**Background**

Transformers outlive the contacts in their load tap changers. Repair shops need a replacement stationary contact finger, right hand: the bare, live part that presses on a moving blade and carries its current to a terminal block. It works in transformer oil and never breaks an arc. Two fingers face each other across the blade. The left hand is a separate order, and pins, springs, blade and block belong to the tap changer. We expect to sell 200 a year.

**Goals**

- At least 75 N on the blade from the existing springs.
- 125 A continuous at 60 Hz, at most 20 K above the oil.
- 2.5 kA for 2 s, with a first peak of 6.25 kA, without melting or welding.
- 500,000 blade passes before replacement.
- Works cost of at most $70, with special tooling written off over the first year.

**Constraints**

- Two 1/4 in (6.35 mm) pins, 45.5 mm apart. On each, a spring presses the finger's back with 100 N through a 12 mm washer. The finger may be 7 mm thick there.
- The blade crosses the finger at right angles, centred 16 mm beyond the upper pin. With no blade, the finger lies on the block and its contact face stands 3 mm forward of the block's face. The bevelled blade lifts it 0.5 mm. Blade and block are silver plated.
- Room, seen on the contact face with the blade end up: 7.5 mm left of the pin line, 10 mm right, 8 mm beyond the blade's centre, and 9 mm behind the tail pin, where the block also ends.
- 15 kV class, 110 kV impulse: no sharp outer edges.
- We have general machining, presses, welding, brazing and assembly, and regular suppliers of castings, forgings, springs, mouldings, heat treatment and plating.

The designer's answer:

**Two springs, one blade and a heel**

The finger is a lever. The springs push at the two pins, the blade pushes back 61.5 mm from the tail pin, and the terminal block takes the rest. Where the finger bears on the block decides the contact force.

A raised bearing on the tail pin's centreline would give 100 × 45.5 / 61.5 = 74 N at the blade, just short of 75 N. So I let the finger rock on its rounded tail edge. The tail ends 7.5 mm behind the pin, and the 0.5 mm edge round puts the heel at 7 mm. The blade then gets 100 × (7 + 52.5) / 68.5 = 87 N and the heel 113 N. Using all 9 mm of room would add only about 2 N.

Both springs are needed. With the upper one alone, the heel would get 100 × 16 / 68.5 = 23 N, too little to carry a fault.

The blade also drags sideways. With a friction factor of 0.5 for silver on silver, that is about 44 N.

**A bar that stays strong when soft**

The bar is copper, for conduction. The contact will be brazed on, which anneals the head, so I size the bar as soft copper: about 60 MPa yield, of which I allow 36.

The worst section is at the upper hole. The bar is 15.0 mm wide there, and the hole leaves 8.1 mm. The blade's force bends it with 87 × 16 = 1,390 N·mm. At 6.35 mm thick the section modulus is 8.1 × 6.35² / 6 = 54 mm³, so the stress is 26 MPa. The sideways drag adds about 4, which makes 30 MPa. A 5 mm bar would reach about 46 MPa. The 1/4 in thickness also stays inside the 7 mm that the springs allow.

I choose oxygen-free copper. Ordinary tough-pitch copper contains oxide, and a brazing flame can embrittle it.

**Width where the holes take it away**

A plain strip 12.2 mm wide would leave 5.3 mm beside a hole, and the blade's force alone would stress it to 39 MPa. So the outline widens to 15.2 mm at the tail and beside the upper hole, and draws in to 12.2 mm between them. That waist still has 77 mm², against 51 mm² beside the holes, where the current density is 125 / 51 = 2.5 A/mm².

The room is lopsided, so the width is too. The left edge is straight, 6.5 mm from the pin line: less its 0.5 mm round, that just seats a centred 12 mm washer, which at 6.2 mm would overhang by 0.3 mm. All the widening goes to the right, to 8.7 mm. This, with the face that carries the contact, makes the finger right-handed.

The holes are 6.9 mm. After plating they clear the pins by 0.5 mm, ample for the 0.4° of rocking that a 0.5 mm lift needs.

**A face that half a million passes can wear**

The cheapest contact is a boss milled on the bar and silver plated. General wear data for silver, at 87 N and 13.6 mm of sliding a pass, give 0.06 to 1 mm of wear in 500,000 passes. At those rates 25 µm of plate lasts between about 12,000 and 200,000 passes. The face must be solid contact metal.

A tungsten composite resists arcs, but there are none here, and it conducts less well. Fine silver is the choice, and cost keeps it to a button: about 520 mm³, or 5.5 g.

The button is 13.6 mm across. Wear depth falls as the diameter grows, and a 10 mm button would wear about 1.4 times as deep. It stands 3 mm above the bar, as the block and blade demand. Its rim is rounded at R0.6, taller than the 0.5 mm lift, so the blade's bevel meets a curve.

**Joining silver to copper**

A riveted button would pass its current through a few pressed spots, and could loosen. Brazing joins most of the backed area. The filler is a copper-phosphorus alloy with 15% silver, which flows at about 720 °C, below the 779 °C at which silver and copper melt together.

The button sits in a seat 0.5 mm deep. A 3.9 mm spigot in a 4 mm hole centres it within 0.05 mm. A land 6 mm across and 0.05 mm high sets the gap for the filler. The hole goes right through, so it vents and shows the filler from the back. The seat's rim is a cove of R4, which takes a fillet of filler about 1.9 mm wide.

The bar ends in a round pad of R5.6 that backs about four fifths of the button. The button overhangs it by 0.3 mm at the straight edge, 0.7 mm at the tip and about 2 mm on the right, so its foot is rounded at R0.6 as well.

**Making 200 a year without a die**

A blanking die for this bar would cost, at a guess, $6,000, or $30 a finger in the first year, and the seat would still need milling. So the bar is milled from 16 × 10 mm flat stock, 76 mm long. Face, holes, outline, seat and front edges come in one set-up; then it is turned over, faced to thickness and chamfered along the back edges. Inside corners are R4, so one 6 mm cutter can rough and finish the outline. A bull-nose cutter makes seat and cove in one circle.

The button is turned from 14 mm silver rod, spigot outward, so that spigot, land and back run true in one chucking. It is parted off with 0.3 mm spare on the face, and the chips are saved.

**Bought work and assembly**

We buy copper bar, silver rod, filler and plating. The whole finger gets 25 µm of silver over a strike, because the heel also carries the current and bare copper would film over.

1. Machine and degrease both pieces.
2. Lay the bar on its back, with a washer of filler foil in the seat.
3. Lower the button in and hold it on its land.
4. Heat the tip by torch and feed rod at the cove until filler shows all round; pickle and inspect.
5. Mill the contact face to 3 mm above the bar, which removes any tilt, then tumble.
6. Plate, gauge and wrap.

**Check against the brief**

- **Contact force, 75 N:** met without friction on the pins, 87 N; to be tested with it. The blade's drag presses the finger against its pins, and a friction factor of 0.3 there could use up the 12 N to spare. The lifted finger leans 0.4°, so a new button touches first on its tail side and beds in with wear. That shortens the lever and raises the force. If the test still shows less than 75 N, the goal is missed and the buyer must be asked for stronger springs. The bar's 36 MPa allows 100 × 36 / 30 = 120 N each, but the wear test would have to be run at that force.
- **20 K rise:** to be tested. The bar has 0.021 µΩ·m × 68.5 mm / 77 mm² = 19 µΩ. With the two contacts I estimate 100 µΩ, so 125² × 100 µΩ = 1.6 W, and about 5 K.
- **Fault current:** the peak is missed on my estimate, and to be tested. The 2 s current heats the narrowest section by about 30 K, which is harmless. The peak is the weak spot: I estimate that welding can begin near 3.7 kA at the button and 4.3 kA at the heel, below 6.25 kA. The attraction between the two fingers helps, but only a short-circuit test in the tap changer will settle it. Welding current grows with the root of the force, so for one finger to take the whole peak each spring would have to push 100 × (6.25 / 3.7)² = 285 N, which would overstress this bar and wear the silver nearly three times as fast. So the buyer must confirm before release that the peak is for the pair, and the test must show how they share it: an even half is 3.1 kA, but friction on the pins can bring the 3.7 kA down to 3.7 × √(75 / 87) = 3.4 kA, or 54% of the peak.
- **500,000 passes:** to be tested. Only 0.5 mm of wear is usable, because the finger then lies flat on the block. The upper wear estimate of 1 mm would miss. Copper showing at the heel also ends its life; if that comes too early, the heel needs thicker silver. If the test wears the button deeper than 0.5 mm, it must be of a harder silver alloy, which may cost the blade some plating, so the wear test must then be repeated and both faces measured.
- **Cost, $70:** not costed. Milling without a die, and solid silver only where the blade rubs, serve it. Material, machine time, brazing, plating and first-year tooling must be priced and added up before release.
- **Pins, blade position and 3 mm face height:** met. The holes are 45.5 mm apart and clear the 6.35 mm pins by 0.5 mm when plated, the button is centred 61.5 − 45.5 = 16 mm beyond the upper pin, and its face is milled to 3 mm above the bar.
- **12 mm washers:** met with the washers centred. The flat back ends 6.5 − 0.5 = 6.0 mm from the pin line on the straight side, which is the washer's radius. Play in the holes can carry the rim 0.25 mm over the edge round, still inside the bar's 6.5 mm.
- **Thickness, 7 mm:** met, 6.4 mm plated.
- **Room:** met with play in the holes: about 7.3 mm on the left (7.5 allowed), 9.0 on the right (10), 7.1 beyond the blade's centre (8) and 7.8 behind the tail pin (9).
- **Edges and voltage:** the outline is rounded at R0.5 and the button at R0.6. Impulse strength is to be tested in the tap changer.

The model below has neither a harder button nor a way for one finger to take the whole peak. I won't release the finger before its cost is added up and within $70, the buyer has confirmed that the peak is for the pair, and the tests above are passed, the fault peak and the wear first of all.

design.py (build123d, millimetres) builds the pieces and their assembly, and ends with product, the parts list, where each made piece names the folder of its shop programs. Its other words: bodies: what moves as one, the first standing still; joins: how the copies of a body hold; order: each copy with the way it comes from, and how far; stands: false if it is held, hung or bolted down; mounted: what a wall, door or bench holds; part_of: the larger machine; carries: the load of its use; yearly: how many are made in a year; spec: the ratings, loads, sizes and flows of such a product; tools: tool points with their payload.

FILE: design.py
"""Right-hand stationary contact finger for a load tap changer: a copper bar with a brazed silver button, silver plated."""
from build123d import *


# Bar: along X from the tail hole, its back on z = 0, its straight edge toward +Y
THICK = 6.35  # 1/4 in, which bears the springs when softened by the braze
WIDTH = 15.2  # at the tail and at the swell
WAIST = 12.2
EDGE_Y = 6.5  # straight edge to the line of holes and button; less the edge round, it seats the springs' 12 mm washers
TAIL = 7.5  # tail hole to the end
TAIL_CORNER_R = 3
FLARE_X, FLARE_R = -4, 50  # arc that widens the tail, and where it is widest
SWELL_X, SWELL_R = 42.5, 22  # arc beside the upper hole, and where it is widest
PAD_X, PAD_R = 62, 5.6  # round tip under the button
BLEND_R = 4  # at both ends of the waist, and at the neck
EDGE_R = 0.5  # cut as a chamfer, then tumbled

# Holes for the tap changer's two 1/4 in pins
HOLE_D = 6.9
HOLE_PITCH = 45.5
PIN_HOLES = [(0, HOLE_D, 0.4), (HOLE_PITCH, HOLE_D, 0.15)]  # place, diameter and chamfer

# Button: solid silver, for the blade to wear; it is faced to height after brazing
BUTTON_X = HOLE_PITCH + 16
BUTTON_D = 13.6
BUTTON_RISE = 3  # contact face above the bar
RIM_R = 0.6  # round the face, and round the foot where it overhangs the bar

# Brazed joint: a spigot centres the button, and a land round the spigot sets the gap under its back
SEAT_DEPTH = 0.5
COVE_R = 4  # crescent round the button's foot; the braze fills it, but it is drawn empty
BRAZE_GAP = 0.05  # under the back and round the spigot
SOCKET_D, SOCKET_CHAMFER = 4, 0.3  # drilled through, so that it vents and the filler can be seen from the back
SPIGOT_L, SPIGOT_CHAMFER = 2, 0.2
LAND_D = 6
SPIGOT_D = SOCKET_D - 2 * BRAZE_GAP
BUTTON_H = BUTTON_RISE + SEAT_DEPTH
SEAT_Z = THICK - SEAT_DEPTH
SEAT_R = BUTTON_D / 2
HOLES = [*PIN_HOLES, (BUTTON_X, SOCKET_D, SOCKET_CHAMFER)]

PLATING_UM = 25  # silver

# Loads from the tap changer: the finger rocks on its heel, the rounded tail edge, which passes the current to the terminal block
SPRING_N = 100  # on the back, at each pin; without the tail pin's spring the heel would melt in a fault
HEEL = TAIL - EDGE_R
CONTACT_N = round(sum(SPRING_N * (HEEL + x) for x, *_ in PIN_HOLES) / (HEEL + BUTTON_X))  # the rest bears on the heel
WIPE_N = CONTACT_N / 2  # friction of the blade, silver on silver


def bar_outline():
    """Flare, waist and swell, trimmed to the tail end and the straight edge, and the pad at the tip."""
    waist_y, wide_y = EDGE_Y - WAIST, EDGE_Y - WIDTH
    with BuildSketch() as outline:
        with Locations((FLARE_X, wide_y + FLARE_R)):
            Circle(FLARE_R)
        with Locations((-TAIL, waist_y)):
            Rectangle(TAIL + SWELL_X, WAIST, align=Align.MIN)
        with Locations((SWELL_X, wide_y + SWELL_R)):
            Circle(SWELL_R)
        with Locations((-TAIL, EDGE_Y)):
            Rectangle(TAIL + PAD_X, 2 * WIDTH, align=(Align.MIN, Align.MAX), mode=Mode.INTERSECT)
        with Locations((PAD_X, EDGE_Y - PAD_R)):
            Circle(PAD_R)
        fillet(outline.vertices().group_by(Axis.X)[0], TAIL_CORNER_R)
        fillet(outline.vertices().filter_by(lambda v: wide_y < v.Y < 0 and 0 < v.X < BUTTON_X), BLEND_R)
    return outline.face()


def make_bar():
    with BuildPart() as bar:
        extrude(bar_outline(), THICK)
        with BuildSketch(Plane.XZ) as seat:
            with Locations((BUTTON_X, SEAT_Z)):
                Rectangle(SEAT_R + COVE_R, 2 * COVE_R, align=Align.MIN)
            fillet(seat.vertices().group_by(Axis.X)[-1].sort_by(Axis.Y)[0], COVE_R)
        revolve(axis=Axis((BUTTON_X, 0, 0), (0, 0, 1)), mode=Mode.SUBTRACT)
        walls = bar.faces().filter_by(lambda f: abs(f.normal_at().Z) < 1e-3)
        fillet(walls.edges().filter_by(Axis.Z, reverse=True), EDGE_R)
        for x, d, size in HOLES:
            with Locations((x, 0, THICK)):
                Hole(d / 2)
            chamfer(bar.edges(Select.LAST).filter_by(GeomType.CIRCLE), size)
    return bar.part


def make_button():
    """Its land on z = 0."""
    with BuildPart() as button:
        with BuildSketch(Plane.XY.offset(BRAZE_GAP)):
            Circle(BUTTON_D / 2)
        extrude(amount=BUTTON_H - BRAZE_GAP)
        fillet(button.edges().filter_by(GeomType.CIRCLE), RIM_R)
        Cylinder(LAND_D / 2, BRAZE_GAP, align=(Align.CENTER, Align.CENTER, Align.MIN))
        Cylinder(SPIGOT_D / 2, SPIGOT_L, align=(Align.CENTER, Align.CENTER, Align.MAX))
        chamfer(button.edges().sort_by(Axis.Z)[0], SPIGOT_CHAMFER)
    return button.part


if __name__ == "__main__":
    lying = Rot(0, 0, 90)
    assembly = Compound(children=[
        lying * make_bar(),  # Bar-1
        lying * Pos(BUTTON_X, 0, SEAT_Z) * make_button(),  # Button-1
    ])

product = {
    "name": "Tap changer stationary contact finger, right hand",
    "yearly": 200,
    "part_of": "load tap changer",
    "pieces": {
        "Bar": {"folder": "bar", "material": "copper OFHC", "finish": "matt silver"},
        "Button": {"folder": "button", "material": "fine silver", "finish": "matt silver"},
    },
    "bodies": {"finger": ["Bar-1", "Button-1"]},
    "joins": [["Button-1", "Bar-1", "solder"]],  # a torch braze with BCuP-5 (15% silver) as foil and rod, then pickled; its film and fillet are not drawn
    "order": [{"put": ["Bar-1"]}, {"put": ["Button-1"], "from": [0, 0, 1], "travel": 10}],
    "stands": False,
    "mounted": ["Bar-1"],  # not bolted fast: it rocks half a degree on the tap changer's two pins, under their springs
    "carries": [{"on": ["Button-1"], "newtons": CONTACT_N}],  # contact force of the blade
    "spec": {
        "size": [WIDTH - EDGE_Y + BUTTON_D / 2, TAIL + BUTTON_X + BUTTON_D / 2, THICK + BUTTON_RISE], "grams": 55,
        "volts": 15000, "amps": 125, "hz": 60, "ka": 2.5, "bil_kv": 110, "watts_lost": 1.6, "cooling": "ONAN",
        "loads": [{"on": "Button-1", "newtons": WIPE_N, "way": [1, 0, 0], "at": [0, BUTTON_X, THICK + BUTTON_RISE]}],
        "mates": [["Bar-1", f"holes {HOLE_PITCH}"], ["Bar-1", "terminal block face"], ["Button-1", "blade contact face"]],
        "swap": {"pull": [0, 0, -1], "grip": "Bar-1", "release": "nuts on the pins", "live": False, "tools": True},  # pins and nuts are the tap changer's
    },
}
